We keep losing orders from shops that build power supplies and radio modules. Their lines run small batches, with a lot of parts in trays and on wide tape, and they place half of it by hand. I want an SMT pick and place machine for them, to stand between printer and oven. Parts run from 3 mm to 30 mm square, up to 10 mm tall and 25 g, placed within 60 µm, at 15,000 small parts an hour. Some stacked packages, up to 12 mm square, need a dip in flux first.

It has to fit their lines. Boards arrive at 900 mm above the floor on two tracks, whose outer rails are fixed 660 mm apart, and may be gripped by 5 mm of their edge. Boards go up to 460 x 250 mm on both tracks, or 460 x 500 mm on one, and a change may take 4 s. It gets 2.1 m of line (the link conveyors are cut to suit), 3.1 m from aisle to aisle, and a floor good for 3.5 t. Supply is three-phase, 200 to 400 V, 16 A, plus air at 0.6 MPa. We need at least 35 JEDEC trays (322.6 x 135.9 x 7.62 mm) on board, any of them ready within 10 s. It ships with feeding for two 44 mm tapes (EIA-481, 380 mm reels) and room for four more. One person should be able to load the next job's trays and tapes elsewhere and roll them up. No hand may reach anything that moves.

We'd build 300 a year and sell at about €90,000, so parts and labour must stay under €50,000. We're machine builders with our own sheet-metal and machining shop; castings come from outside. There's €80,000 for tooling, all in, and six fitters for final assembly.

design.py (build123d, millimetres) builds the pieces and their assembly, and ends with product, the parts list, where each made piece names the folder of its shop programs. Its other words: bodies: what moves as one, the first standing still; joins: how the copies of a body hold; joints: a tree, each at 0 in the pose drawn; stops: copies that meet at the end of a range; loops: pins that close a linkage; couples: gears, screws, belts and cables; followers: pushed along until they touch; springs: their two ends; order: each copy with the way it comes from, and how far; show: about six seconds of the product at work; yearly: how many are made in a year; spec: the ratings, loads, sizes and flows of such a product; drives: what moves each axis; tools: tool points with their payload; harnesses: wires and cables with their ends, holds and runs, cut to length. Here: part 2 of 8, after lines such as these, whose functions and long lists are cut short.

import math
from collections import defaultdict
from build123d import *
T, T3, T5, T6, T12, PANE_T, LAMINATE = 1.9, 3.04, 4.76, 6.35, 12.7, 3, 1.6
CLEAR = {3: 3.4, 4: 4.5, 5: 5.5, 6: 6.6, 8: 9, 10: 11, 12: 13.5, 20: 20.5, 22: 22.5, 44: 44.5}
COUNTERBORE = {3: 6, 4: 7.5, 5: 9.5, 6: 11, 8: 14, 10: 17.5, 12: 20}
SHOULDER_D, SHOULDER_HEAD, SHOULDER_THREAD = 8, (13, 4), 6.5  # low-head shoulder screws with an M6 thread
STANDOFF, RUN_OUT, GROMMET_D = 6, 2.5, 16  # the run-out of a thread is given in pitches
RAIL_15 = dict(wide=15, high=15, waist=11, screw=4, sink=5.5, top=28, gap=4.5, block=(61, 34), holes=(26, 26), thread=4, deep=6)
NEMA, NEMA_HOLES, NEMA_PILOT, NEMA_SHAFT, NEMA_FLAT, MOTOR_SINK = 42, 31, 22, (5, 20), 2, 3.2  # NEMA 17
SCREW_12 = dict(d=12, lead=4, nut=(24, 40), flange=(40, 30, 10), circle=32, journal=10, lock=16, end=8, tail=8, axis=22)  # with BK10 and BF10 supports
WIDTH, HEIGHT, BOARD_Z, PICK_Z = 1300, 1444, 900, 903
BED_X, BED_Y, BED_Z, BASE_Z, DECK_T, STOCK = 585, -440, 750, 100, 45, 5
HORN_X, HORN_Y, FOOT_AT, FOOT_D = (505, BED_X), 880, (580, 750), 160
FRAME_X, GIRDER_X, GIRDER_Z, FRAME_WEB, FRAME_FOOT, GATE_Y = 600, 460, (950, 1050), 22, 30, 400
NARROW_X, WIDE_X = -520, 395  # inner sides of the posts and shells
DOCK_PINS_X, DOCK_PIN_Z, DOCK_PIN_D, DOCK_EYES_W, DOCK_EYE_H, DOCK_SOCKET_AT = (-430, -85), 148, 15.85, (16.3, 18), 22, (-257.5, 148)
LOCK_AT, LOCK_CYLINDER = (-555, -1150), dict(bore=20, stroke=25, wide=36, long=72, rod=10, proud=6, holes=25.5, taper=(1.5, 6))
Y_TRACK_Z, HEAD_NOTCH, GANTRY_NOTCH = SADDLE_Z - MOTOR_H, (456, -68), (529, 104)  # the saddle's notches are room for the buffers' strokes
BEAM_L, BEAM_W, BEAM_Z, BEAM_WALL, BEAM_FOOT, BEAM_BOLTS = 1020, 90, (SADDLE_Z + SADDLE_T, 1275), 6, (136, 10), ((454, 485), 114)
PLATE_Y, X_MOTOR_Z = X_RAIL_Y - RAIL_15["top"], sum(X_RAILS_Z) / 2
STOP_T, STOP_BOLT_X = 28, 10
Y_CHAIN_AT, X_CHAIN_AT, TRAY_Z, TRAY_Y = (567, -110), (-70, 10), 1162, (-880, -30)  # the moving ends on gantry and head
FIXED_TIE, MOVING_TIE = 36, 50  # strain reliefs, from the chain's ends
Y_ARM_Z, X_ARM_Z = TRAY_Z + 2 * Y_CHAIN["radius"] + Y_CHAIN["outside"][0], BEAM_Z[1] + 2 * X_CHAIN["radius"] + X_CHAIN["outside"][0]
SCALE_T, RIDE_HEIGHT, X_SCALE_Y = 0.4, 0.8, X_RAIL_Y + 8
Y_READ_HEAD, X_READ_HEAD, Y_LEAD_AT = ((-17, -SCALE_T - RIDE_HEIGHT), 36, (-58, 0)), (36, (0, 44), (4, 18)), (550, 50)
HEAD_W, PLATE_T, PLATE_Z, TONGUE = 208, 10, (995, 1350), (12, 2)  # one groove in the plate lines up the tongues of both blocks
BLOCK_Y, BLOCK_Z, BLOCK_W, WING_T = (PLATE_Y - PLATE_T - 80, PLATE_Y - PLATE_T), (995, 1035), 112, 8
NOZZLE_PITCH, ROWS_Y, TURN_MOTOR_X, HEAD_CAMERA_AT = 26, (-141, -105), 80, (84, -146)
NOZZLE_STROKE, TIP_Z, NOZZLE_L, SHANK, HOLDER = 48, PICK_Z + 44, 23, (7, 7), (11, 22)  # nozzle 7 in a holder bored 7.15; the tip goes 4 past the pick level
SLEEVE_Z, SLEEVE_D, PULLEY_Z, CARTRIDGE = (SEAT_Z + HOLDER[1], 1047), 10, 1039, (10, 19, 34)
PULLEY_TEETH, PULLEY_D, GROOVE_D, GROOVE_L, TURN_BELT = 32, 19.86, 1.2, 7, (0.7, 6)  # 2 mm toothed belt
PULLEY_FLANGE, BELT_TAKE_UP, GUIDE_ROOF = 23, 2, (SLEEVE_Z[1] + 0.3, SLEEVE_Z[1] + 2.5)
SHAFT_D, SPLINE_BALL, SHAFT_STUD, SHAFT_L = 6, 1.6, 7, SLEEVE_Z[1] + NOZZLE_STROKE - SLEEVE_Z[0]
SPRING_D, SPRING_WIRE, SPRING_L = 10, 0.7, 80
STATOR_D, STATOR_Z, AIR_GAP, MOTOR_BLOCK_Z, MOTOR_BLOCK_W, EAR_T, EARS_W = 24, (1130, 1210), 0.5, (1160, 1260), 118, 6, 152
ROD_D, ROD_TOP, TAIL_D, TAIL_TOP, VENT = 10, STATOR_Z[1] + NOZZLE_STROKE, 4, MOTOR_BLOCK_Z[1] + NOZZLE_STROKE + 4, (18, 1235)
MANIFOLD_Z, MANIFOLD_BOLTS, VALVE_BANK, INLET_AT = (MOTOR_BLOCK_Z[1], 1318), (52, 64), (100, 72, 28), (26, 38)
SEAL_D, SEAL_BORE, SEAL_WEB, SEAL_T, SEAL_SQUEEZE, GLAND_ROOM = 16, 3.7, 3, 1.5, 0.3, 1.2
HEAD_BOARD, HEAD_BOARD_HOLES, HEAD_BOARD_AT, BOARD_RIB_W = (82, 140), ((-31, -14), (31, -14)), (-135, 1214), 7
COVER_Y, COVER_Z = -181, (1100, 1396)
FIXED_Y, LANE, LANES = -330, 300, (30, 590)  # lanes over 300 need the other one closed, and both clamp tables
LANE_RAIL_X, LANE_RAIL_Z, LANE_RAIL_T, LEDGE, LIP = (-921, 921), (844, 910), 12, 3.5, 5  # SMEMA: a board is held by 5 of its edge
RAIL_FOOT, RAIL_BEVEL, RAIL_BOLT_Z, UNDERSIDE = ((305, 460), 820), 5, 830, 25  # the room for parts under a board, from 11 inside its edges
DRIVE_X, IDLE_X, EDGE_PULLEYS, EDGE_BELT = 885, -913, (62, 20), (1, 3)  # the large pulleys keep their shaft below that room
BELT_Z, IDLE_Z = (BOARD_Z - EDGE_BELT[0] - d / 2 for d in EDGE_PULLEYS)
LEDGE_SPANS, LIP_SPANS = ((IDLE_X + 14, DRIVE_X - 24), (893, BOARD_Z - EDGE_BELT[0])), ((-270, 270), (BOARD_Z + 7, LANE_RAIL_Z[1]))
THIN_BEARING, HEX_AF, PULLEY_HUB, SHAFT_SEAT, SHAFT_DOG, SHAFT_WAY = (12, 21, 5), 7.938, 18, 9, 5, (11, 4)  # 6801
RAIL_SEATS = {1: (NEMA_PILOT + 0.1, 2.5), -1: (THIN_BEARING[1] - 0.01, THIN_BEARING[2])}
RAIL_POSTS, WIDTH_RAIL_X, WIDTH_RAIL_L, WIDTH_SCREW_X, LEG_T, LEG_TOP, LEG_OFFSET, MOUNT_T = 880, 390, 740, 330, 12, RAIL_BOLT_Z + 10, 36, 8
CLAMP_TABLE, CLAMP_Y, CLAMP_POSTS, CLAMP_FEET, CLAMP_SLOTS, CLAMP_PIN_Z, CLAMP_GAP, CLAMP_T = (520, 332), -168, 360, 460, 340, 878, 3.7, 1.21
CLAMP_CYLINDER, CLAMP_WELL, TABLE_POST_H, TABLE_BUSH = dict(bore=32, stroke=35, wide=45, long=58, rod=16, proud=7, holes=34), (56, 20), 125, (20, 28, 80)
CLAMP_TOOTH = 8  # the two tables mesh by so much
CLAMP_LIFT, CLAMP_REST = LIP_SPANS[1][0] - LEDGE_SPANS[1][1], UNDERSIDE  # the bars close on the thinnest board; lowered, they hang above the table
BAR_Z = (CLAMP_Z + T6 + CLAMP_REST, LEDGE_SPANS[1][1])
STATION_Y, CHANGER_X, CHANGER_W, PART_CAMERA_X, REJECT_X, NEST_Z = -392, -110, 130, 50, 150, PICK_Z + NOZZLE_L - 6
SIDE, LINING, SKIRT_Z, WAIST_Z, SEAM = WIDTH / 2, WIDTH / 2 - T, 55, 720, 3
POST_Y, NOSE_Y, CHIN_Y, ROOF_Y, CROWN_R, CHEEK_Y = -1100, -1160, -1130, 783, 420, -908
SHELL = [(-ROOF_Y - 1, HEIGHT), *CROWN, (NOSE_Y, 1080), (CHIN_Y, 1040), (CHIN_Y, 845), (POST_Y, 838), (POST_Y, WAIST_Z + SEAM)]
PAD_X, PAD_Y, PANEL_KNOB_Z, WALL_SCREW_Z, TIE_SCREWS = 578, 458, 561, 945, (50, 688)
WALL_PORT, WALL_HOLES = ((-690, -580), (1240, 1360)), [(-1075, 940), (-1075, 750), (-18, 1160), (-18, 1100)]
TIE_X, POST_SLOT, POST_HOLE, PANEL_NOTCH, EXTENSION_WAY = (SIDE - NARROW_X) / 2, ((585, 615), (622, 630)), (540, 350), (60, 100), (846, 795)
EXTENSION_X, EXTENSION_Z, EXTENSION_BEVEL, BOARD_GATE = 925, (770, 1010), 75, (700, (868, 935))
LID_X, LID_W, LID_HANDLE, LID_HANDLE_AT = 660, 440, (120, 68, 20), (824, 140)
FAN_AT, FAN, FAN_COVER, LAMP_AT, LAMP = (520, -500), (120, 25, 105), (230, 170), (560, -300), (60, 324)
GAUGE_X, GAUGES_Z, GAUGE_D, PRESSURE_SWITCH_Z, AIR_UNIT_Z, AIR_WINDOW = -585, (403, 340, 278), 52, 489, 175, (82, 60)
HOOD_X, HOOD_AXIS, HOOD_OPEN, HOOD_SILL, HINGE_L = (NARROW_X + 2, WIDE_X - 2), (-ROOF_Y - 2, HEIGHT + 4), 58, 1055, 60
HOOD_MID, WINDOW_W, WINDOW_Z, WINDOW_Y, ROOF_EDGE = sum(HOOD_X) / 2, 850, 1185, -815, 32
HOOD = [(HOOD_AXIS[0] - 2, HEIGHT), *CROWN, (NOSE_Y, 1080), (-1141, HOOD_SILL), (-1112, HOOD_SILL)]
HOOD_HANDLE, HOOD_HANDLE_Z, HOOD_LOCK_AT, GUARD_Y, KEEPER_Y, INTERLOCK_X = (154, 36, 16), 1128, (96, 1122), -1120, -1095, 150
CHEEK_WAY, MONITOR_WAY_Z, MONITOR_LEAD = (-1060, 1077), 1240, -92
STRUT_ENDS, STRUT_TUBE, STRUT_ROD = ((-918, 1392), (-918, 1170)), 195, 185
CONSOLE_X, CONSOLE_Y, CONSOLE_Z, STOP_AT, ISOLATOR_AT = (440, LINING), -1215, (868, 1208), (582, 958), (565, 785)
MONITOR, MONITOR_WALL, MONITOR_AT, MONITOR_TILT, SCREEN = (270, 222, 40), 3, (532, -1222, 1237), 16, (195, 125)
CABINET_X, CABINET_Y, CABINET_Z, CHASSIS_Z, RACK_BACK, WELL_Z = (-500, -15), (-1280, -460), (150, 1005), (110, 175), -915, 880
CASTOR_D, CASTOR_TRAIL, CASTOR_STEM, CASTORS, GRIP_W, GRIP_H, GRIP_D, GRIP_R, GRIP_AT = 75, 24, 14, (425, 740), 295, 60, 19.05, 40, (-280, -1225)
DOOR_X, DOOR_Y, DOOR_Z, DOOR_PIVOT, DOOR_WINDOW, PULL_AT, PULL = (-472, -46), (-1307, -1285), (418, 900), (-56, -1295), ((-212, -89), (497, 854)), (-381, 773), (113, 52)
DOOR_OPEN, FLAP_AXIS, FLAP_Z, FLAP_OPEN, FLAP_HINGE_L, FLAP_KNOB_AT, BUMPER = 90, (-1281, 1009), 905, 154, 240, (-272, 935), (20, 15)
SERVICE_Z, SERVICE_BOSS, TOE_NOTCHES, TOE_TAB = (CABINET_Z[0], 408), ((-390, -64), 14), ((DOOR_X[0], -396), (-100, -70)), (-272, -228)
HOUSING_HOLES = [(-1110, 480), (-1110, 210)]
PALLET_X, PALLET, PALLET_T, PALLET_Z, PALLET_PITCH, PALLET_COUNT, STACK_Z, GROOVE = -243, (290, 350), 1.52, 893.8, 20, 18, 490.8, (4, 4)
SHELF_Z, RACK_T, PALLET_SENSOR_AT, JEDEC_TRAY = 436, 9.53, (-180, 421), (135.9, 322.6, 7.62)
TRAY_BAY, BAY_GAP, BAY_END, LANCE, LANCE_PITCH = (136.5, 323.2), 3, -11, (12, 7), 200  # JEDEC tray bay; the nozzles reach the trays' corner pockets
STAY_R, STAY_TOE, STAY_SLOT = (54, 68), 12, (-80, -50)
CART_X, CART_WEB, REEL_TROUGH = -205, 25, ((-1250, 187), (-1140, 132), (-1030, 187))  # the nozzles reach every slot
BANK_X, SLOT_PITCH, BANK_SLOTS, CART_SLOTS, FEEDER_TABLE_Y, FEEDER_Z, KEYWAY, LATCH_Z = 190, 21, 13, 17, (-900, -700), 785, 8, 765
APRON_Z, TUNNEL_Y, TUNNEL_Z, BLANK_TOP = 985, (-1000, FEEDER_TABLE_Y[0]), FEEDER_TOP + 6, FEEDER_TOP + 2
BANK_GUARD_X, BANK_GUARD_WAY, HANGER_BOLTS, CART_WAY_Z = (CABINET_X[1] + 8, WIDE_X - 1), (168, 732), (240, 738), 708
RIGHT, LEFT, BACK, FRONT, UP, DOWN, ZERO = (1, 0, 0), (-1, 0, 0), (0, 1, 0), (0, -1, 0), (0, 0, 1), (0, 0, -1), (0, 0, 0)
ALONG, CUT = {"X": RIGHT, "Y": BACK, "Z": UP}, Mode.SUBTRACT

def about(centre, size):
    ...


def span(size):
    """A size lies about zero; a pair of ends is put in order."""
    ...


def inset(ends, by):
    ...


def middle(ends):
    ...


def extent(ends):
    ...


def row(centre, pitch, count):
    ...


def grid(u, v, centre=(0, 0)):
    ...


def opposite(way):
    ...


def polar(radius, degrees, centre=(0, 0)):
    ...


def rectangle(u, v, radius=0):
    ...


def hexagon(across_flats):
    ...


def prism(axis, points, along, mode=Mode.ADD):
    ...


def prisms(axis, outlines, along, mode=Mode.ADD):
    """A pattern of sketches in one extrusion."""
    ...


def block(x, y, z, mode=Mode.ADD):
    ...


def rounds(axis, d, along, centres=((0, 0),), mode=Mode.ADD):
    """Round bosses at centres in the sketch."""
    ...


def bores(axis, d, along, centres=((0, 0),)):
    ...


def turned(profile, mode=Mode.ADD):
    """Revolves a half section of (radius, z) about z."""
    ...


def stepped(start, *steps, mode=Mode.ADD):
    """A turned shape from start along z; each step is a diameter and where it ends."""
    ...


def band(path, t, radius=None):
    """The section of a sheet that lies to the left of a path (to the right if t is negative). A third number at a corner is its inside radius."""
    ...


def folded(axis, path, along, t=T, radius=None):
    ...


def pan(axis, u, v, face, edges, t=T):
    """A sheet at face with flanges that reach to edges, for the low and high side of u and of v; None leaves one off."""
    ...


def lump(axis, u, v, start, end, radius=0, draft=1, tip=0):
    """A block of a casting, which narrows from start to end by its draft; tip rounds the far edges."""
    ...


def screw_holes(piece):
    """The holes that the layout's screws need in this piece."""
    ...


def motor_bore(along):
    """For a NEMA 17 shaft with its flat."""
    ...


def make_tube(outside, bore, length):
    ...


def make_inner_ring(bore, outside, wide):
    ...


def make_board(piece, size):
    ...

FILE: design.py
def make_end_stop(size):
    """The buffer comes out of the face at x = 0."""
    with BuildPart() as stop:
        block((0, STOP_T), size["wide"], (0, size["high"]))
        screw_holes(size["block"])
    return stop.part


def make_buffer(size):
    """Hydraulic shock absorber with its tip at z = 0; the plunger is drawn in one with the threaded body"""
    d, stroke, tail = size["thread"], size["stroke"], -size["stroke"] - size["body"]
    with BuildPart() as buffer:
        stepped(tail, (d, -stroke), (0.32 * d, 0))
        prisms("X", [rectangle((side * (d / 2 - 1), side * d), (tail, tail + 8)) for side in (1, -1)], d, CUT)
    return buffer.part


def make_scale(length):
    with BuildPart() as tape:
        block(length, 8, (0, SCALE_T))
    return tape.part


def make_read_head(piece, x, y, z):
    with BuildPart() as head:
        prism("Z", rectangle(x, y, 2), z)
        screw_holes(piece)
    return head.part


def make_x_read_head():
    """Its foot reaches over the upper carriage, and its optics ride close above the tape."""
    wide, _, (foot, _) = X_READ_HEAD
    with BuildPart() as head:
        add(make_read_head("X read head", *X_READ_HEAD))
        prism("Z", rectangle(wide, about(X_SCALE_Y - PLATE_Y, 16), 2), (SCALE_T + RIDE_HEIGHT, foot))
    return head.part


def chain_bend(size, end):
    """Where the middle of the bend lies, with the moving end so far from the fixed one."""
    return (end + size["travel"] / 2) / 2 + size["link"]


def make_chain(piece, size, end):
    """From the fixed end at the origin the lower run goes toward +x, bends up, and comes back to end."""
    (high, wide), (room, clear), bend = size["outside"], size["inside"], chain_bend(size, end)
    floor = (high - room) / 2

    def loop(thick, start):
        low, radius = (high - thick) / 2, size["radius"] + thick / 2
        return band([(start, low), (bend + radius, low), (bend + radius, low + 2 * radius), (end + start, low + 2 * radius)], thick, radius - thick)

    with BuildPart() as chain:
        prism("Y", loop(high, 0), wide)
        prism("Y", loop(room, -1), clear, CUT)
        for start, z in ((0, 0), (end, 2 * size["radius"])):  # gaps between the links' cross bars
            gaps = row((start + bend) / 2, size["link"], int((bend - start) // size["link"]))
            prisms("Z", [rectangle(about(x, size["link"] / 2), clear) for x in gaps], (z - 1, z + high + 1), CUT)
        block((-24, 0), wide, (0, floor))
        block(about(-FIXED_TIE, 28), 12, (floor - 0.5, floor + 2))
        screw_holes(piece)
    return chain.part


def make_chain_tray():
    with BuildPart() as tray:
        folded("Y", [(FRAME_X + T3, GIRDER_Z[0] + 40), (FRAME_X + T3, TRAY_Z), (Y_CHAIN_AT[0] - 40, TRAY_Z)], TRAY_Y, T3)
        screw_holes("Chain tray")
    return tray.part


def make_beam_arm():
    """Carries the Y chain's moving end, outside the stroke of the head's buffer."""
    (x, y), sheet = Y_CHAIN_AT, (Y_ARM_Z, Y_ARM_Z + T3)
    with BuildPart() as arm:
        folded("X", [(BEAM_W / 2, BEAM_Z[1] - 50), (BEAM_W / 2, Y_ARM_Z), (y - 20, Y_ARM_Z)], (HEAD_NOTCH[0], 505), -T3)
        block((505, x + 36), (y - 20, y + MOVING_TIE + 15), sheet)
        prisms("Z", [rectangle(about(u, 4), about(y + MOVING_TIE, 8), 1) for u in about(x, 14)], sheet, CUT)
        screw_holes("Beam arm")
    return arm.part


def make_chain_arm():
    """Carries the X chain's moving end."""
    x, y = X_CHAIN_AT
    with BuildPart() as arm:
        folded("X", [(PLATE_Y, PLATE_Z[1] - 30), (PLATE_Y, X_ARM_Z + T3), (y + 24, X_ARM_Z + T3)], (x - 17, x + MOVING_TIE + 12), -T3)
        prisms("Z", [rectangle(about(x + MOVING_TIE, 8), about(v, 4), 1) for v in about(y, 14)], (X_ARM_Z, X_ARM_Z + T3), CUT)
        screw_holes("Chain arm")
    return arm.part


# ================================================================ Heads

NOZZLES = [(x, y) for y in ROWS_Y for x in row(0, NOZZLE_PITCH, 4)]
TURN_MOTORS = [(-TURN_MOTOR_X, ROWS_Y[0]), (TURN_MOTOR_X, ROWS_Y[1])]


def make_head_plate():
    with BuildPart() as plate:
        prism("Y", rectangle(HEAD_W, PLATE_Z, 8), (BLOCK_Y[1], PLATE_Y))
        prism("Y", rectangle(150, (1050, 1105), 10), (BLOCK_Y[1], PLATE_Y), CUT)
        block(TONGUE[0], (BLOCK_Y[1], BLOCK_Y[1] + TONGUE[1] + 0.2), PLATE_Z, CUT)
        screw_holes("Head plate")
    return plate.part


def tongue(along):
    block(TONGUE[0] - 0.03, (BLOCK_Y[1], BLOCK_Y[1] + TONGUE[1]), along)


def make_bearing_block():
    """Each turning motor slides in slots, and is screwed down with its belt drawn tight."""
    top, screws = BLOCK_Z[1], [at for motor in TURN_MOTORS for at in grid(NEMA_HOLES, NEMA_HOLES, motor)]
    with BuildPart() as body:
        block(BLOCK_W, BLOCK_Y, BLOCK_Z)
        block(HEAD_W, BLOCK_Y, (top - WING_T, top))
        tongue(BLOCK_Z)
        bores("Z", CARTRIDGE[1] - 0.01, (top - CARTRIDGE[2], top), NOZZLES)
        bores("Z", 16, BLOCK_Z, NOZZLES + [HEAD_CAMERA_AT])
        screw_holes("Bearing block")
        for d, centres, deep in ((NEMA_PILOT + 0.1, TURN_MOTORS, WING_T), (CLEAR[3], screws, WING_T), (COUNTERBORE[3], screws, MOTOR_SINK)):
            with BuildSketch(Plane.XY.offset(top)) as slots, Locations(*centres):
                SlotCenterToCenter(BELT_TAKE_UP, d)
            extrude(slots.sketch, -deep, mode=CUT)
    return body.part


def belt_grooves():
    return [polar(PULLEY_D / 2 - 0.2, 360 * k / PULLEY_TEETH) for k in range(PULLEY_TEETH)]


def ball_tracks():
    return [(x, 0) for x in span(SHAFT_D + 0.6)]


def make_spline_nut():
    """The cartridge's inner ring."""
    ends = [z - BLOCK_Z[1] + CARTRIDGE[2] for z in SLEEVE_Z]
    with BuildPart() as nut:
        add(make_inner_ring(*CARTRIDGE))
        rounds("Z", SLEEVE_D, ends)
        bores("Z", SHAFT_D + 0.2, ends)
        rounds("Z", SPLINE_BALL, (0, CARTRIDGE[2]), ball_tracks())
    return nut.part


def make_sleeve():
    """The toothed pulley on the spline nut's spigot."""
    length, flange = SLEEVE_Z[1] - BLOCK_Z[1], PULLEY_Z - BLOCK_Z[1]
    with BuildPart() as sleeve:
        stepped(0, (13, flange), (21, flange + 1), (PULLEY_D, length))
        bores("Z", GROOVE_D, (length - GROOVE_L, length), belt_grooves())
        bores("Z", SLEEVE_D - 0.02, (0, length))
    return sleeve.part


def make_turn_pulley():
    """Flanged on both sides; the grooves run out through the upper flange."""
    top = GROOVE_L + 2
    with BuildPart() as pulley:
        stepped(0, (PULLEY_FLANGE, 1), (PULLEY_D, top - 1), (PULLEY_FLANGE, top))
        bores("Z", GROOVE_D, (1, top), belt_grooves())
        motor_bore((0, top))
    return pulley.part


def make_belt(centres, pulleys, thick, wide):
    """A loop round two pulleys, the first at the origin and the second along x."""
    wrap = math.degrees(math.acos((pulleys[0] - pulleys[1]) / 2 / centres))
    with BuildPart() as belt:
        for more, mode in ((thick, Mode.ADD), (0, CUT)):
            with BuildSketch() as loop:
                with BuildLine():
                    arcs = [ThreePointArc(*[polar(d / 2 + more, a, (x, 0)) for a in (wrap, far, -wrap)]) for d, x, far in zip(pulleys, (0, centres), (180, 0))]
                    for end in (0, 1):
                        Line(arcs[0] @ end, arcs[1] @ end)
                make_face()
            extrude(loop.sketch, wide, dir=UP, mode=mode)
    return belt.part


def make_belt_guide():
    """Its channels keep both runs of each belt in mesh with the sleeves between the ends, and its roof keeps the belts on."""
    with BuildPart() as guide:
        block(BLOCK_W, inset(BLOCK_Y, 3), (BLOCK_Z[1], GUIDE_ROOF[1]))
        prisms("X", [rectangle(about(y, PULLEY_D + 2 * TURN_BELT[0] + 0.1), (BLOCK_Z[1], GUIDE_ROOF[0])) for y in ROWS_Y], BLOCK_W, CUT)
        bores("Z", SLEEVE_D + 2, GUIDE_ROOF, NOZZLES)
        screw_holes("Belt guide")
    return guide.part


def make_nozzle_shaft():
    with BuildPart() as shaft:
        stepped(-SHAFT_STUD, (4, 0), (SHAFT_D, SHAFT_L), (4, SHAFT_L + SHAFT_STUD))
        bores("Z", SPLINE_BALL, (0, SHAFT_L), ball_tracks())
        bores("Z", 1.6, (-SHAFT_STUD, SHAFT_L + SHAFT_STUD))
    return shaft.part


def make_nozzle_holder():
    d, length = HOLDER
    with BuildPart() as holder:
        turned([(3.9, 0), (d / 2, 0), (d / 2, length), (1, length), (1, 7.5), (3.575, 7.5), (3.575, 0.5)])
        prisms("X", [rectangle((side * 2.6, side * d), about(3.5, 1.1)) for side in (1, -1)], d, CUT)
        screw_holes("Nozzle holder")
    return holder.part


def make_nozzle(wide=False):
    """The fine tip takes chips; the wide one holds 1.2 N at 60 kPa, for parts to 30 g."""
    shank, tip = SHANK[0] / 2, -NOZZLE_L
    mouth = [(2.5, tip + 6.5), (2.5, tip), (3, tip)] if wide else [(0.4, tip + 6.8), (0.4, tip), (0.9, tip), (0.9, tip + 3), (3, -12)]
    with BuildPart() as nozzle:
        turned([*mouth, (3, -6), (7, -6), (7, -4.5), (5, -4.5), (5, 0), (shank, 0), (shank, 2.3), (2.75, 3), (2.75, 4),
                (shank, 4.7), (shank, 5.8), (2.7, SHANK[1]), (1, SHANK[1]), (1, tip + 7)])
    return nozzle.part


def make_nozzle_retainer():
    """A band stretched over the holder: it seals the slots, and its ribs snap through them into the nozzle's groove."""
    d = HOLDER[0]
    with BuildPart() as retainer:
        rounds("Z", d + 2, (1, 6))
        for level in ((1, 3), (4, 6)):
            bores("Z", d - 0.3, level)
        with BuildSketch(Plane.XY.offset(3)) as gap:
            Circle((d - 0.3) / 2)
            Rectangle(d, 5.3, mode=Mode.INTERSECT)
        extrude(gap.sketch, 1, mode=CUT)
    return retainer.part


def make_return_spring():
    """Gives 3.7 N as fitted against 1.2 N of weight, and 8.5 N at the end of the stroke; drawn as the room that its coils take"""
    return make_tube(SPRING_D, SPRING_D - 2 * SPRING_WIRE, SPRING_L)


def make_nozzle_motor():
    """A row of four stators on one foot."""
    axes = [(x, 0) for x in row(0, NOZZLE_PITCH, 4)]
    with BuildPart() as motor:
        prism("Z", rectangle(4 * NOZZLE_PITCH, NOZZLE_PITCH, 3), (STATOR_Z[0], MOTOR_BLOCK_Z[0] - 1))
        rounds("Z", STATOR_D, STATOR_Z, axes)
        bores("Z", ROD_D + 2 * AIR_GAP, STATOR_Z, axes)
    return motor.part


def make_nozzle_motor_rod():
    """Hollow magnet rod; its nose guides the spring and ends the stroke. Only the thin tail stands in the chamber, where vacuum or blow-off push on it with 0.8 N at most."""
    foot = SLEEVE_Z[0] + SHAFT_L
    with BuildPart() as rod:
        stepped(0, (8, SPRING_L - NOZZLE_STROKE), (ROD_D, ROD_TOP - foot), (TAIL_D, TAIL_TOP - foot))
        chamfer(rod.edges().sort_by(Axis.Z)[-1], 0.5)
        bores("Z", 2, (0, TAIL_TOP - foot))
        screw_holes("Nozzle motor rod")
    return rod.part


def make_motor_block():
    """The stators sit in it from below. Cross bores vent the rods' ends, and two ribs on each side carry a board."""
    depth = (BLOCK_Y[0] - 7, BLOCK_Y[1])
    with BuildPart() as body:
        block(MOTOR_BLOCK_W, depth, MOTOR_BLOCK_Z)
        block(EARS_W, (BLOCK_Y[1] - EAR_T, BLOCK_Y[1]), MOTOR_BLOCK_Z)
        prisms("Z", [rectangle(MOTOR_BLOCK_W + 2 * STANDOFF, about(HEAD_BOARD_AT[0] + u, BOARD_RIB_W)) for u, _ in HEAD_BOARD_HOLES], MOTOR_BLOCK_Z)
        tongue(MOTOR_BLOCK_Z)
        bores("Z", STATOR_D + 0.1, (MOTOR_BLOCK_Z[0], STATOR_Z[1]), NOZZLES)
        bores("Z", ROD_D + 2 * AIR_GAP, MOTOR_BLOCK_Z, NOZZLES)
        bores("Y", VENT[0], (depth[0], ROWS_Y[1] + ROD_D), [(x, VENT[1]) for x in row(0, NOZZLE_PITCH, 4)])
        screw_holes("Motor block")
    return body.part


def seal_outline(room=0):
    with BuildSketch() as rings:
        with Locations((0, middle(ROWS_Y))):
            for web, mode in ((SEAL_WEB + room, Mode.ADD), (-SEAL_WEB - room, CUT)):
                Rectangle(3 * NOZZLE_PITCH + web, extent(ROWS_Y) + web, mode=mode)
        with Locations(*NOZZLES):
            Circle((SEAL_D + room) / 2)
    return rings.sketch


def make_rod_seal():
    """Eight discs on webs. Each is clamped by its rim in a gland of its own, and its free middle is stretched over a rod's greased tail as a lip."""
    with BuildPart() as seal:
        extrude(seal_outline(), SEAL_T)
        bores("Z", SEAL_BORE, (0, SEAL_T), NOZZLES)
    return seal.part


def make_vacuum_manifold():
    """Each rod's tail ends in a chamber of its own, with a port to its valve."""
    low = MANIFOLD_Z[0]
    with BuildPart() as manifold:
        block(VALVE_BANK[0], about(middle(ROWS_Y), VALVE_BANK[1]), MANIFOLD_Z)
        extrude(Pos(0, 0, low) * seal_outline(GLAND_ROOM), SEAL_T - SEAL_SQUEEZE, mode=CUT)
        bores("Z", TAIL_D + 2, (low, TAIL_TOP + 2), NOZZLES)
        bores("Z", 2, MANIFOLD_Z, NOZZLES)
        screw_holes("Vacuum manifold")
    return manifold.part


def make_valve_bank():
    wide, deep, high = VALVE_BANK
    ports = [(x, y - middle(ROWS_Y)) for x, y in NOZZLES]
    with BuildPart() as bank:
        block(wide, deep, (0, 6))
        block(wide, deep - 16, (6, 16))
        prisms("Z", [rectangle(about(x, 12), about(y, 18), 1) for x, y in ports], (16, high))
        block(about(INLET_AT[0], 13), 16, (16, INLET_AT[1] + 18))
        bores("Z", 2, (0, 8), ports)
        screw_holes("Valve bank")
    return bank.part


def make_head_camera():
    with BuildPart() as camera:
        prism("Z", rectangle(29, 29, 3), (0, 42))
        rounds("Z", 15.5, (-45, 0))
        bores("Z", 12, (-45, -43))
        screw_holes("Head camera")
    return camera.part


def make_head_cover():
    with BuildPart() as cover:
        pan("Y", HEAD_W + 2 * T, COVER_Z, COVER_Y, (PLATE_Y + 2, PLATE_Y + 2, None, PLATE_Y - 60))
        prism("X", rectangle((PLATE_Y - 19, PLATE_Y + 20), about(X_MOTOR_Z, 30), 4), 2 * HEAD_W, CUT)  # lets the buffers meet the plate
        prisms("Y", [rectangle(about(x, 5), (1150, 1200), 2.4) for x in row(0, 14, 11)], (COVER_Y, COVER_Y + T), CUT)
        screw_holes("Head cover")
    return cover.part


def make_head_board():
    return make_board("Head board", HEAD_BOARD)


# ================================================================ Conveyor and stations

RAIL_RELIEF = {LIP: [LIP_SPANS], CLAMP_GAP: [(about(x, 14), about(CLAMP_PIN_Z, 14)) for x in span(CLAMP_SLOTS)],
               LEDGE: [LEDGE_SPANS, ((DRIVE_X + 22, LANE_RAIL_X[1]), (893, BOARD_Z - 0.2))]}  # what stands out toward the lane, by its height


def rail_arches():
    """Cut from the rail's lower edge; they leave two feet, which are screwed on below the belt's lower run, and bevel the ends clear of the extensions' floors."""
    ((inner, outer), sole), end, edge, over = RAIL_FOOT, LANE_RAIL_X[1], LANE_RAIL_Z[0], 30
    arch = [(outer, sole - over, 10), (end + over, sole - over, 10), (end + over, edge + RAIL_BEVEL + over, 10), (end - RAIL_BEVEL, edge, 0), (outer, edge, 10)]
    return [[(-x, *rest) for x, *rest in reversed(arch)], rectangle(2 * inner, (sole - over, edge), 10), arch]


def make_lane_rail(piece, hand):
    """The belt runs on the ledge, a short ledge hands the board on, and the clamp bar slides on two pads up to the lip."""
    (d, deep), back = RAIL_SEATS[hand], -hand * LANE_RAIL_T
    with BuildPart() as rail:
        block(LANE_RAIL_X, (0, back), (RAIL_FOOT[1], LANE_RAIL_Z[1]))
        prisms("Y", rail_arches(), (0, back), CUT)
        for high, islands in RAIL_RELIEF.items():
            prisms("Y", [rectangle(*spans) for spans in islands], (0, hand * high))
        bores("Y", SHAFT_WAY[0], (0, back), [(-DRIVE_X, BELT_Z)])
        bores("Y", 17, (0, back), [(DRIVE_X, BELT_Z)])
        bores("Y", d, (back, back + hand * deep), [(DRIVE_X, BELT_Z)])
        screw_holes(piece)
    return rail.part


def make_angle(piece, wide, foot, high, thick=10):
    """Its web's face is y = 0, and its foot points to -y."""
    with BuildPart() as angle:
        prism("X", [(0, 0), (0, high), (-LEG_T, high), (-LEG_T, thick, 5), (-foot, thick), (-foot, 0)], wide)
        screw_holes(piece)
    return angle.part


def make_rail_post():
    return make_angle("Rail post", 40, 36, LEG_TOP - BED_Z)


def make_rail_leg():
    return make_angle("Rail leg", 36, LEG_OFFSET + 20, LEG_TOP - BED_Z - RAIL_15["top"])


def make_nut_leg():
    """A fork over the ball nut, whose axis is y."""
    high, gap = LEG_TOP - BED_Z - SCREW_12["axis"], SCREW_12["nut"][0] + 0.4
    with BuildPart() as leg:
        prism("Y", rectangle(46, (-10, high), 3), (-LEG_T, 0))
        bores("Y", gap, (-LEG_T, 0))
        block(gap, (-LEG_T, 0), (-10, 0), CUT)
        screw_holes("Nut leg")
    return leg.part


def make_motor_mount():
    """Stands on its edge at -y."""
    with BuildPart() as mount:
        block(60, 2 * SCREW_12["axis"], (0, MOUNT_T))
        bores("Z", NEMA_PILOT + 0.1, (0, MOUNT_T))
        screw_holes("Motor mount")
    return mount.part


def belt_seat(d):
    """Steps of a pulley's rim and flange, from the rail's face."""
    return (d, LEDGE), (d + 1.2, LIP - 0.2)


def make_motor_pulley():
    with BuildPart() as pulley:
        stepped(-7.5, (14, 0.2), *belt_seat(EDGE_PULLEYS[0]), (14, PULLEY_HUB))
        motor_bore((-7.5, PULLEY_HUB))
        bores("Z", 7, (PULLEY_HUB - SHAFT_SEAT - 0.6, PULLEY_HUB))
        block(14, HEX_AF + 0.1, (PULLEY_HUB - SHAFT_DOG, PULLEY_HUB), CUT)  # takes two flats of the belt shaft
    return pulley.part


def make_sliding_pulley():
    with BuildPart() as pulley:
        stepped(-LANE_RAIL_T, (THIN_BEARING[0] + 0.01, THIN_BEARING[2] - LANE_RAIL_T), (14, 0.2), *belt_seat(EDGE_PULLEYS[0]))
        prism("Z", hexagon(HEX_AF + 0.1), 2 * LANE_RAIL_T, CUT)
    return pulley.part


def make_idler_pulley():
    with BuildPart() as pulley:
        stepped(0.2, *belt_seat(EDGE_PULLEYS[1]))
        bores("Z", SHOULDER_D + 0.1, (0, 6))
    return pulley.part


def make_belt_shaft():
    """Crosses both lanes, and pulls out for a change of belts."""
    start, end = PULLEY_HUB - SHAFT_DOG, LANE_RAIL_T - 2 * FIXED_Y
    with BuildPart() as shaft:
        stepped(PULLEY_HUB - SHAFT_SEAT, (6.95, start), (5.9, end + LEG_T))
        prism("Z", hexagon(HEX_AF), (start, end - SHAFT_WAY[1] - 0.5))
    return shaft.part


def make_shaft_bracket():
    with BuildPart() as bracket:
        prism("Y", rectangle((DRIVE_X - 30, DRIVE_X + 11), about(BELT_Z, 22), 5), (0, LEG_T))
        rounds("Y", SHAFT_WAY[0] - 0.1, (-SHAFT_WAY[1], 0), [(DRIVE_X, BELT_Z)])
        bores("Y", 6, (-SHAFT_WAY[1], LEG_T), [(DRIVE_X, BELT_Z)])
        screw_holes("Shaft bracket")
    return bracket.part


def make_clamp_bar():
    lift, pin = CLAMP_LIFT + 1, SHOULDER_D / 2
    with BuildPart() as bar:
        block(inset(LIP_SPANS[0], 5), CLAMP_T, (LANE_RAIL_Z[0], BAR_Z[1]))
        prisms("Y", [rectangle(about(x, 50), (BAR_Z[0], CLAMP_PIN_Z), 4) for x in span(CLAMP_FEET)], CLAMP_T)
        prisms("Y", [rectangle(about(x, 2 * pin + 0.3), (CLAMP_PIN_Z - lift - pin, CLAMP_PIN_Z + pin), 3) for x in span(CLAMP_SLOTS)], CLAMP_T, CUT)
    return bar.part


def make_clamp_table():
    """The seam between the tables is stepped under the middle of the clamp bars' feet, so that these stand on metal at every lane width."""
    (left, right), (front, back), step = span(CLAMP_TABLE[0]), span(CLAMP_TABLE[1]), CLAMP_FEET / 2
    gap, tip, root = -CLAMP_Y - back, back + CLAMP_TOOTH, back - CLAMP_TOOTH
    with BuildPart() as table:
        prism("Z", [(left, front, 8), (right, front, 8), (right, tip, 8), (step + gap, tip, 3), (step + gap, back, 3),
                    (gap - step, back, 3), (gap - step, root, 3), (left, root, 8)], (0, T6))
        screw_holes("Clamp table")
    return table.part


def make_table_post():
    """Hangs under the table, which lies on z = 0; the flats take a spanner."""
    d = TABLE_BUSH[0]
    with BuildPart() as post:
        rounds("Z", d - 0.04, (-TABLE_POST_H, 0))
        chamfer(post.edges().sort_by(Axis.Z)[0], 1.5)
        prisms("Y", [rectangle((side * 9, side * d), (-10, 0)) for side in (1, -1)], d, CUT)
        screw_holes("Table post")
    return post.part


def make_support_pin():
    """As high as a clamp bar."""
    with BuildPart() as pin:
        stepped(0, (16, 14), (4, extent(BAR_Z)))
    return pin.part


def make_case(piece, size, flange=None, radius=2):
    """A bought unit that stands on z = 0, perhaps on a flange."""
    with BuildPart() as case:
        for wide, deep, high in filter(None, (size, flange)):
            prism("Z", rectangle(wide, deep, radius), (0, high))
        screw_holes(piece)
    return case.part


def make_part_camera():
    """Looks up through a funnel of lamps."""
    with BuildPart() as camera:
        add(make_case("Part camera", (60, 60, 100), (110, 60, 6)))
        prism("Z", rectangle(76, 76, 8), (100, 145))
        turned([(0, 104), (14, 104), (34, 145), (0, 145)], CUT)
    return camera.part


def nest_slots(wide):
    """Open toward the conveyor."""
    return [rectangle(about(x, wide), (-wide / 2, 30), wide / 2 - 0.01) for x in row(0, NOZZLE_PITCH, 4)]


def make_nozzle_changer():
    with BuildPart() as changer:
        folded("X", [(-44, BED_Z), (-18, BED_Z), (-18, NEST_Z - T3), (14, NEST_Z - T3)], CHANGER_W, T3)
        prisms("Z", nest_slots(6.3), (NEST_Z - T3, NEST_Z), CUT)
        screw_holes("Nozzle changer")
    return changer.part


def make_nozzle_keeper():
    """The head slides a nozzle's collar under it, and lifts off."""
    with BuildPart() as keeper:
        block(CHANGER_W, 28, (0, 4))
        prisms("Z", nest_slots(14.6), (0, 1.8), CUT)
        prisms("Z", nest_slots(10.6), (0, 4), CUT)
        screw_holes("Nozzle keeper")
    return keeper.part


def make_reject_bin():
    with BuildPart() as tray:
        pan("Z", 76, 76, 0, (28,) * 4)
        screw_holes("Reject bin")
    return tray.part


# ================================================================ Covers, hoods and consoles


def make_post(piece, inner):
    """A channel whose last flange is screwed to the horn."""
    side = math.copysign(1, inner)
    with BuildPart() as post:
        folded("Z", [(side * LINING, POST_Y + 45), (side * LINING, POST_Y), (inner, POST_Y), (inner, -HORN_Y), (side * 558, -HORN_Y)], (SKIRT_Z, WAIST_Z), -side * T)
        if piece == "Air post":
            prism("Y", rectangle(about(GAUGE_X, AIR_WINDOW[0]), about(AIR_UNIT_Z, AIR_WINDOW[1]), 3), (POST_Y, POST_Y + T), CUT)
        if piece == "Narrow post":  # the dock lock's hoses
            bores("Y", 20, (POST_Y, POST_Y + T), [(GAUGE_X - 25, AIR_UNIT_Z)])
        if piece == "Wide post":
            prism("Y", rectangle(*POST_SLOT, 3), (POST_Y, POST_Y + T), CUT)
            bores("Y", 9, (POST_Y, POST_Y + T), [POST_HOLE])
        screw_holes(piece)
    return post.part


def make_side_panel():
    with BuildPart() as panel:
        folded("Y", [(SIDE - 22, SKIRT_Z), (SIDE, SKIRT_Z), (SIDE, WAIST_Z)], -2 * POST_Y - 100)
        block((LINING, SIDE), -2 * POST_Y - 2 * T, (SKIRT_Z + 5, WAIST_Z))
        block((LINING, SIDE), 2 * GATE_Y - 4, (WAIST_Z, EXTENSION_Z[0] - 1))
        prism("X", rectangle(PANEL_NOTCH[0], (0, PANEL_NOTCH[1]), 10), (FRAME_X, SIDE), CUT)  # a hand lifts it here
        screw_holes("Side panel")
    return panel.part


def make_cover_post(piece, seat):
    with BuildPart() as post:
        prism("Z", hexagon(12.7), (0, LINING - seat))
        rounds("Z", 8, (-12, 0))
        screw_holes(piece)
    return post.part


def make_panel_knob():
    with BuildPart() as knob:
        turned([(0, -12), (3, -12), (3, 0), (10, 0), (10, 5), (20, 7), (20, 16, 3), (0, 16)])
    return knob.part


def make_cap(piece, inner):
    with BuildPart() as cap:
        folded("X", SHELL, (inner, math.copysign(LINING, inner)))
        if inner == WIDE_X:  # a hand and the wires reach into the console
            for y, z in ((NOSE_Y, (1095, 1190)), (CHIN_Y, (900, 1025))):
                prism("Y", rectangle(inset(CONSOLE_X, 20), z, 8), (y, y + T), CUT)
            bores("Y", 20, (NOSE_Y, NOSE_Y + T), [(MONITOR_AT[0], MONITOR_WAY_Z)])
        screw_holes(piece)
    return cap.part


def sheet_sides(path):
    """The outer and the inner line of a folded sheet, both from the path's start."""
    section = band(path, T)
    return section[:len(path)], section[:len(path) - 1:-1]


def make_wall(piece, side):
    gate = [(-GATE_Y - 1, WAIST_Z + SEAM), (-GATE_Y - 1, EXTENSION_Z[1] + 1), (-0.5, EXTENSION_Z[1] + 1), (-0.5, HEIGHT)]
    with BuildPart() as wall:
        prism("X", sheet_sides(SHELL)[0][1:] + gate, (side * LINING, side * SIDE))
        bores("X", 9, WIDTH, WALL_HOLES)
        if side < 0:
            prism("X", rectangle(*WALL_PORT, 4), WIDTH, CUT)
        screw_holes(piece)
    return wall.part


def make_port_cover():
    """Shuts the wall's port from inside."""
    with BuildPart() as cover:
        prism("X", rectangle(*[inset(ends, -12) for ends in WALL_PORT], 4), (-LINING, T - LINING))
    return cover.part


def make_cheek():
    with BuildPart() as cheek:
        prism("X", sheet_sides(SHELL)[1] + [(CHEEK_Y, WAIST_Z + SEAM), (CHEEK_Y, HEIGHT - 40, 10), (-ROOF_Y - 1, HEIGHT - 40)], T5)
        bores("X", GROMMET_D, T5, [CHEEK_WAY])
        screw_holes("Cheek")
    return cheek.part


def make_post_tie():
    with BuildPart() as tie:
        prism("Y", rectangle(TIE_SCREWS[0] + 24, (TIE_SCREWS[1] - 12, WAIST_Z + 24), 4), (POST_Y + T, POST_Y + T + T3))
        screw_holes("Post tie")
    return tie.part


def make_roof():
    with BuildPart() as roof:
        pan("Z", 2 * LINING, 2 * ROOF_Y, HEIGHT, (HEIGHT - ROOF_EDGE,) * 4)
        bores("Z", FAN[0] - 6, (HEIGHT - T, HEIGHT), [FAN_AT, opposite(FAN_AT)])
        screw_holes("Roof")
    return roof.part


def make_fan():
    """Draws air in under the side panels, past the drives and out through the roof. The rotor is drawn in one with it"""
    wide, high, _ = FAN
    with BuildPart() as fan:
        prism("Z", rectangle(wide, wide, 6), (0, high))
        bores("Z", wide - 5, (0, high))
        rounds("Z", 44, (0, high - 2))
        prisms("Z", [rectangle(wide - 2, 5), rectangle(5, wide - 2)], (0, 3))
        prisms("Z", [[polar(20, a), polar(55, a + 10), polar(55, a + 42), polar(20, a + 35)] for a in row(0, 360 / 7, 7)], (10, 12))
        screw_holes("Fan")
    return fan.part


def make_fan_cover():
    top = FAN[1] + T
    with BuildPart() as cover:
        pan("Z", *FAN_COVER, top, (0,) * 4)
        prisms("Z", [rectangle(about(x, 5), 88, 2.4) for x in row(0, 10, 19)], (top - T, top), CUT)
        screw_holes("Fan cover")
    return cover.part


def make_signal_lamp():
    d, length = LAMP
    with BuildPart() as lamp:
        stepped(-14, (22, 0), (44, 20))
        rounds("X", d - 4, (30 - length, 30), [(0, 41)])
        for ends in [(-130, 30), *[about(x, 50) for x in row(109 - length, 54, 3)]]:
            rounds("X", d, ends, [(0, 41)])
    return lamp.part


def extension_section():
    low, top = EXTENSION_Z
    return [(LINING, low), (EXTENSION_X - EXTENSION_BEVEL, low), (EXTENSION_X, low + EXTENSION_BEVEL), (EXTENSION_X, top), (LINING, top)]


def make_extension_tray():
    with BuildPart() as tray:
        folded("Y", extension_section(), 2 * (GATE_Y - T))
        prism("X", rectangle(*BOARD_GATE, 5), (EXTENSION_X - T, EXTENSION_X), CUT)
        prism("Z", rectangle(inset((LID_X, EXTENSION_X), 20), LID_W - 24, 8), (EXTENSION_Z[1] - T, EXTENSION_Z[1]), CUT)
        screw_holes("Extension tray")
    return tray.part


def make_extension_lid():
    """Comes off for a jammed board."""
    top = EXTENSION_Z[1]
    with BuildPart() as lid:
        folded("Y", [(LID_X, top), (EXTENSION_X, top), (EXTENSION_X, top - 24)], LID_W)
        screw_holes("Extension lid")
    return lid.part


def make_extension_cheek():
    with BuildPart() as cheek:
        prism("Y", sheet_sides(extension_section())[0], T)
        block((FRAME_X - 45, LINING), T, (EXTENSION_Z[0], GIRDER_Z[0] - 15))
        prism("Y", rectangle(about(EXTENSION_WAY[0], 8), about(EXTENSION_WAY[1], 24), 3), T, CUT)
        screw_holes("Extension cheek")
    return cheek.part


def make_feeder_guard(piece, left):
    """The hood lies on it; its tongue keeps the lock's cam. The small holes mark the feeder slots. From left on, an apron runs in as a roof close over the feeders."""
    with BuildPart() as guard:
        pan("Y", (NARROW_X, WIDE_X), (1010, HOOD_SILL), GUARD_Y, (GUARD_Y + 30, GUARD_Y + 30, None, GUARD_Y + 18))
        folded("X", [(GUARD_Y + 10, HOOD_SILL), (KEEPER_Y, HOOD_SILL), (KEEPER_Y, HOOD_SILL + 38)], (HOOD_LOCK_AT[0] - 25, INTERLOCK_X + 25), -T)
        folded("X", [(GUARD_Y, 1010), (GUARD_Y, APRON_Z), *[(y, TUNNEL_Z) for y in TUNNEL_Y]], (left, WIDE_X - 5))
        bores("Y", 6, (GUARD_Y, GUARD_Y + T), [(x, z) for centre, z in ((-250, 1038), (BANK_X, 1038), (BANK_X, 997)) for x in row(centre, SLOT_PITCH, 17)])
        screw_holes(piece)
    return guard.part


def make_hinge_bar():
    """Closes the window's frame at the back."""
    with BuildPart() as bar:
        folded("X", [(HOOD[0][0], HEIGHT - 20), HOOD[0], (WINDOW_Y, HEIGHT)], about(HOOD_MID, WINDOW_W))
        screw_holes("Hinge bar")
    return bar.part


def make_hood_skin():
    with BuildPart() as skin:
        folded("X", HOOD, HOOD_X)
        prism("Y", rectangle(about(HOOD_MID, WINDOW_W), (WINDOW_Z, HEIGHT + 30), 10), (NOSE_Y, -ROOF_Y), CUT)
        screw_holes("Hood skin")
    return skin.part


def make_hood_pane():
    _, (*crown, large), (*brow, small), (nose, *_) = sheet_sides(HOOD)[1][:4]
    with BuildPart() as pane:
        folded("X", [(HOOD_AXIS[0] - 20, HEIGHT - T), (*crown, large - PANE_T), (*brow, small - PANE_T), (nose, WINDOW_Z - 15)], about(HOOD_MID, WINDOW_W + 24), PANE_T)
    return pane.part

def make_hood_rib():
    """Its tail curls under the roof's edge, and the finger on the tail meets that edge when the hood is open."""
    finger = [polar(math.hypot(y, z), math.degrees(math.atan2(z, y)) + HOOD_OPEN, HOOD_AXIS) for y, z, _ in rectangle((2 + T, 10), (-43, -30))]
    belly = [(HOOD[-1][0], 1250, 60), (STRUT_ENDS[0][0] - 80, 1378, 120), (CHEEK_Y, 1378, 8), (CHEEK_Y, 1403, 6), (HOOD[0][0], 1403)]
    with BuildPart() as rib:
        rounds("X", 96, T5, [HOOD_AXIS])
        bores("X", 78, T5, [HOOD_AXIS])
        prism("X", [HOOD_AXIS, *[polar(90, a, HOOD_AXIS) for a in (-130, -75, HOOD_OPEN - 76)]], T5, Mode.INTERSECT)
        prisms("X", [finger, sheet_sides(HOOD)[1] + belly], T5)
        screw_holes("Hood rib")
    return rib.part


def make_bow(piece, centres, high, d, radius=None):
    """A handle of round bar whose ends stand on z = 0."""
    with BuildPart() as bow:
        with BuildLine() as path:
            FilletPolyline(*[(side * centres / 2, 0, z) for side, z in ((-1, 0), (-1, high), (1, high), (1, 0))], radius=radius or d)
        with BuildSketch(Plane((-centres / 2, 0, 0))) as section:
            Circle(d / 2)
        sweep(section.sketch, path.line)
        screw_holes(piece)
    return bow.part


def make_panel_unit(d, behind, *steps, bore=0):
    """A round unit for a hole in a panel: its thread lies below z = 0."""
    with BuildPart() as unit:
        stepped(-behind, (d, 0), *steps)
        fillet(unit.edges().sort_by(Axis.Z)[-1], 1)
        if bore:
            bores("Z", bore, (-behind, steps[-1][1]))
    return unit.part


def barbs(d):
    """Two sprung arms on a round body, which catch behind a sheet that lies below z = 0."""
    arm, catch = d / 2 - 1.3, -T - 0.05
    for side in (1, -1):
        prisms("Y", [rectangle((side * (arm - 1.2), side * arm), (-14, -0.5)), rectangle((side * arm, side * d), (-1.2, -0.5))], d, CUT)
        prism("Y", [(side * (d / 2 - 0.5), -9), (side * (CLEAR[d] / 2 + 0.5), catch), (side * (d / 2 - 0.5), catch)], 4)


def make_push_button():
    with BuildPart() as button:
        add(make_panel_unit(22, 28, (29, 5), (22, 8)))
        barbs(22)
    return button.part


def make_lock_cam(grip, reach):
    with BuildPart() as cam:
        rounds("Z", 12, (-grip - 3, 4))
        prism("Z", rectangle(18, (-reach, 9), 4), (-grip - 3, -grip))
        block(2, 8, (0, 4), CUT)
    return cam.part


def make_gauge():
    with BuildPart() as gauge:
        stepped(-28, (44, 0), (GAUGE_D, 6))
        bores("Z", GAUGE_D - 7, (3, 6))
        prism("Z", [polar(19, 40), polar(4, 190), polar(4, 250)], (3, 4))
    return gauge.part


def make_pressure_switch():
    with BuildPart() as switch:
        rounds("Z", 22, (-30, 0))
        prism("Z", rectangle(30, 25, 2), (0, 5))
        barbs(22)
    return switch.part


def make_isolator():
    with BuildPart() as handle:
        stepped(-12, (22, 0), (90, 6), (70, 12))
        prism("Z", rectangle(16, 66, 5), (12, 28))
    return handle.part


def make_air_unit():
    """Its ports look out through the post's window."""
    with BuildPart() as unit:
        prism("Z", rectangle(96, 90, 4), (-60, 0))
        prisms("Z", [rectangle(about(x, 20), 50, 2) for x in row(0, 25, 3)], (0, 8))
        rounds("Z", 11, (8, 18), [(x, y) for x in row(0, 25, 3) for y in span(26)])
        screw_holes("Air unit")
    return unit.part


def make_strut_end(d, length, bore=0):
    """Either half of a gas spring, from its eye along z."""
    with BuildPart() as end:
        rounds("X", 15, 10)
        rounds("Z", 6, (5, 16))
        rounds("Z", d, (16, length))
        bores("X", SHOULDER_D + 0.1, 12)
        if bore:
            bores("Z", bore, (22, length))
    return end.part


def make_console():
    with BuildPart() as console:
        pan("Y", CONSOLE_X, CONSOLE_Z, CONSOLE_Y, (CHIN_Y, CHIN_Y, CHIN_Y, NOSE_Y))
        prism("X", sheet_sides(SHELL)[0] + [(-ROOF_Y, WAIST_Z)], CONSOLE_X, CUT)
        screw_holes("Console")
    return console.part


def make_monitor_housing():
    wide, high, deep = MONITOR
    with BuildPart() as housing:
        add(lump("Y", wide, (0, high), deep, 0, 12, 1.5, 4))
        add(lump("Y", wide - 2 * MONITOR_WALL, inset((0, high), MONITOR_WALL), deep, MONITOR_WALL, 9, 1.5, 1), mode=CUT)
        add(lump("Y", SCREEN[0], about(high / 2, SCREEN[1]), 0, MONITOR_WALL, 2, 10), mode=CUT)
    return housing.part


def make_monitor_stand():
    """Closes the housing's back, and stands on the console."""
    wide, high, deep = MONITOR
    heel = polar(deep, -MONITOR_TILT, MONITOR_AT[1:])
    knee = polar((CONSOLE_Z[1] - heel[1]) / math.cos(math.radians(MONITOR_TILT)), 90 - MONITOR_TILT, heel)
    with BuildPart() as stand:
        folded("X", [(CONSOLE_Y + 2, CONSOLE_Z[1] + T3), polar(T3 / math.cos(math.radians(MONITOR_TILT)), 90 - MONITOR_TILT, knee), heel], about(MONITOR_AT[0], 170), -T3)
        with BuildSketch(Plane((MONITOR_AT[0], *heel), x_dir=RIGHT, z_dir=(0, *polar(-1, -MONITOR_TILT)))) as back, Locations((0, high / 2)):
            RectangleRounded(wide, high, 12)
            with Locations((0, MONITOR_LEAD)):
                Circle(9, mode=CUT)
        extrude(back.sketch, -T3)
        screw_holes("Monitor stand")
    return stand.part


# ================================================================ Tray cabinet and feeder cart

CABINET_MID, PALLET_LEVELS = middle(CABINET_X), [STACK_Z + PALLET_PITCH * k for k in range(PALLET_COUNT)]
GUIDE_FACE = PALLET[0] / 2 + 0.6 - GROOVE[0]  # of the rack's sides and of the runways, from the pallet's middle
BAYS = [(x, BAY_END - TRAY_BAY[1] / 2) for x in span(TRAY_BAY[0] + BAY_GAP)]


def make_chassis():
    """The left eye places it sideways, the right one is slotted along the pitch, and both leave its height to the castors."""
    wall = (CABINET_Y[1] - T5, CABINET_Y[1])
    with BuildPart() as chassis:
        pan("Z", inset(CABINET_X, T), (CABINET_Y[0] + T, CABINET_Y[1]), CHASSIS_Z[0], (CHASSIS_Z[1],) * 4, T5)
        prisms("Y", [rectangle(about(x, wide), about(DOCK_PIN_Z, DOCK_EYE_H), 7) for x, wide in zip(DOCK_PINS_X, DOCK_EYES_W)], wall, CUT)
        prism("Y", rectangle(about(DOCK_SOCKET_AT[0], 77), about(DOCK_SOCKET_AT[1], 27), 4), wall, CUT)
        screw_holes("Chassis")
    return chassis.part


def make_dock_lug():
    """Its hole is set off, so that the lock's tapered rod draws the unit against the pins' collars."""
    with BuildPart() as lug:
        prism("Z", [(-18, -18, 8), (CABINET_X[0] + T - LOCK_AT[0], -30), (CABINET_X[0] + T - LOCK_AT[0], 30), (-18, 18, 8)], (0, T5))
        bores("Z", LOCK_CYLINDER["rod"] + 1.5, (0, T5), [(0, -0.7)])
    return lug.part


def make_castor():
    """The stem levels the unit to the machine; lock nut and wheels are drawn in one with the fork"""
    high = CHASSIS_Z[0]
    axle = [(CASTOR_TRAIL, high - CASTOR_D / 2)]
    with BuildPart() as castor:
        for side in (1, -1):
            rounds("X", CASTOR_D, (7.2 * side, 25 * side), axle)
        fillet(castor.edges().filter_by(GeomType.CIRCLE), 4)
        rounds("X", 8, 16, axle)
        prism("X", [(-9, 22), (14, 22), (CASTOR_TRAIL + 30, high - 45, 15), (CASTOR_TRAIL, high - 15, 15), (-9, high - 45, 15)], 14)
        stepped(-CASTOR_STEM, (10, 16), (24, 22), (18, 30))
        prism("Z", hexagon(17), (0, 8))
    return castor.part


def make_push_handle():
    return make_bow("Push handle", GRIP_W, GRIP_H, GRIP_D, GRIP_R)


def make_cart_wall():
    """Braces the webs under the table, and shuts the way between them; the notch passes the cable."""
    across = about(CART_X, GRIP_W + 2 * (CART_WEB - T3))
    with BuildPart() as wall:
        prism("Y", rectangle(across, (CHASSIS_Z[0] + T5, BED_Z - T3), 4), before_table(T3))
        prism("Y", rectangle(about(across[0], 32), about(CART_WAY_Z, 30), 5), before_table(T3), CUT)
    return wall.part


def make_cart_wing():
    """Carries the wall on to the post, and ties the web to the chassis' side."""
    web, slots, rim, post = CART_X - GRIP_W / 2 - CART_WEB, CART_X - (SLOT_PITCH * CART_SLOTS + 1) / 2, CABINET_X[0] + T + T5, NARROW_X + 8
    floor, sill = CHASSIS_Z[0] + T5, CHASSIS_Z[1] + 1
    with BuildPart() as wing:
        prism("Y", [(web, floor), (rim, floor, 6), (rim, sill), (post, sill, 5), (post, BLANK_TOP, 5), (slots, BLANK_TOP, 3), (slots, BED_Z), (web, BED_Z)], before_table(T3))
    return wing.part


def make_cart_frame():
    """The flange points to +x."""
    floor, ends = CHASSIS_Z[0] + T5, span(570)
    with BuildPart() as frame:
        folded("Y", [(-CART_WEB, floor), (-CART_WEB, BED_Z), (20, BED_Z)], ends, -T3)
        prisms("X", [rectangle(about(y, 110), about(z, 200), 30) for y, z in grid(300, 280, (0, middle((floor, BED_Z))))], 60, CUT)
        screw_holes("Cart frame")
    return frame.part


def make_reel_trough():
    """The cart's reels stand in it; the empty tape gathers behind it in the chassis."""
    with BuildPart() as trough:
        folded("X", REEL_TROUGH, GRIP_W + 2 * (CART_WEB - T3))
    return trough.part


def make_cabinet_housing():
    (left, right), front = CABINET_X, (CABINET_Y[0], CABINET_Y[0] + T)
    rack = about(PALLET_X, PALLET[0] + 4)
    with BuildPart() as housing:
        folded("Z", [(left, RACK_BACK), (left, front[0]), (right, front[0]), (right, RACK_BACK)], (CABINET_Z[0], CABINET_Z[1] - T3))
        block((left, left + T), (RACK_BACK, CABINET_Y[1]), (CABINET_Z[0], WELL_Z))
        openings = [(rack, (SHELF_Z + 20, 865)), (inset(rack, 6), (FLAP_Z + 6, 985)), (inset(SERVICE_BOSS[0], 18), inset(SERVICE_Z, 38))]
        openings += [(x, (0, CHASSIS_Z[1] - 1)) for x in TOE_NOTCHES]
        prism("Y", rectangle([DOOR_PIVOT[0] + x for x in STAY_SLOT], about(DOOR_Z[0] + T + T5 / 2, 7), 1), front, CUT)
        prisms("Y", [rectangle(*opening, 5) for opening in openings], front, CUT)
        bores("X", 8, (left, left + T), HOUSING_HOLES)
        screw_holes("Cabinet housing")
    return housing.part


def make_cabinet_side():
    with BuildPart() as side:
        block((CABINET_X[1] - T, CABINET_X[1]), (RACK_BACK, CABINET_Y[1]), (CABINET_Z[0], WELL_Z))
        screw_holes("Cabinet side")
    return side.part


def make_cabinet_top():
    with BuildPart() as top:
        folded("X", [(CABINET_Y[0], CABINET_Z[1]), (RACK_BACK + 2 * T3, CABINET_Z[1]), (RACK_BACK + 2 * T3, PALLET_Z + 30)], CABINET_X, -T3)
        screw_holes("Cabinet top")
    return top.part
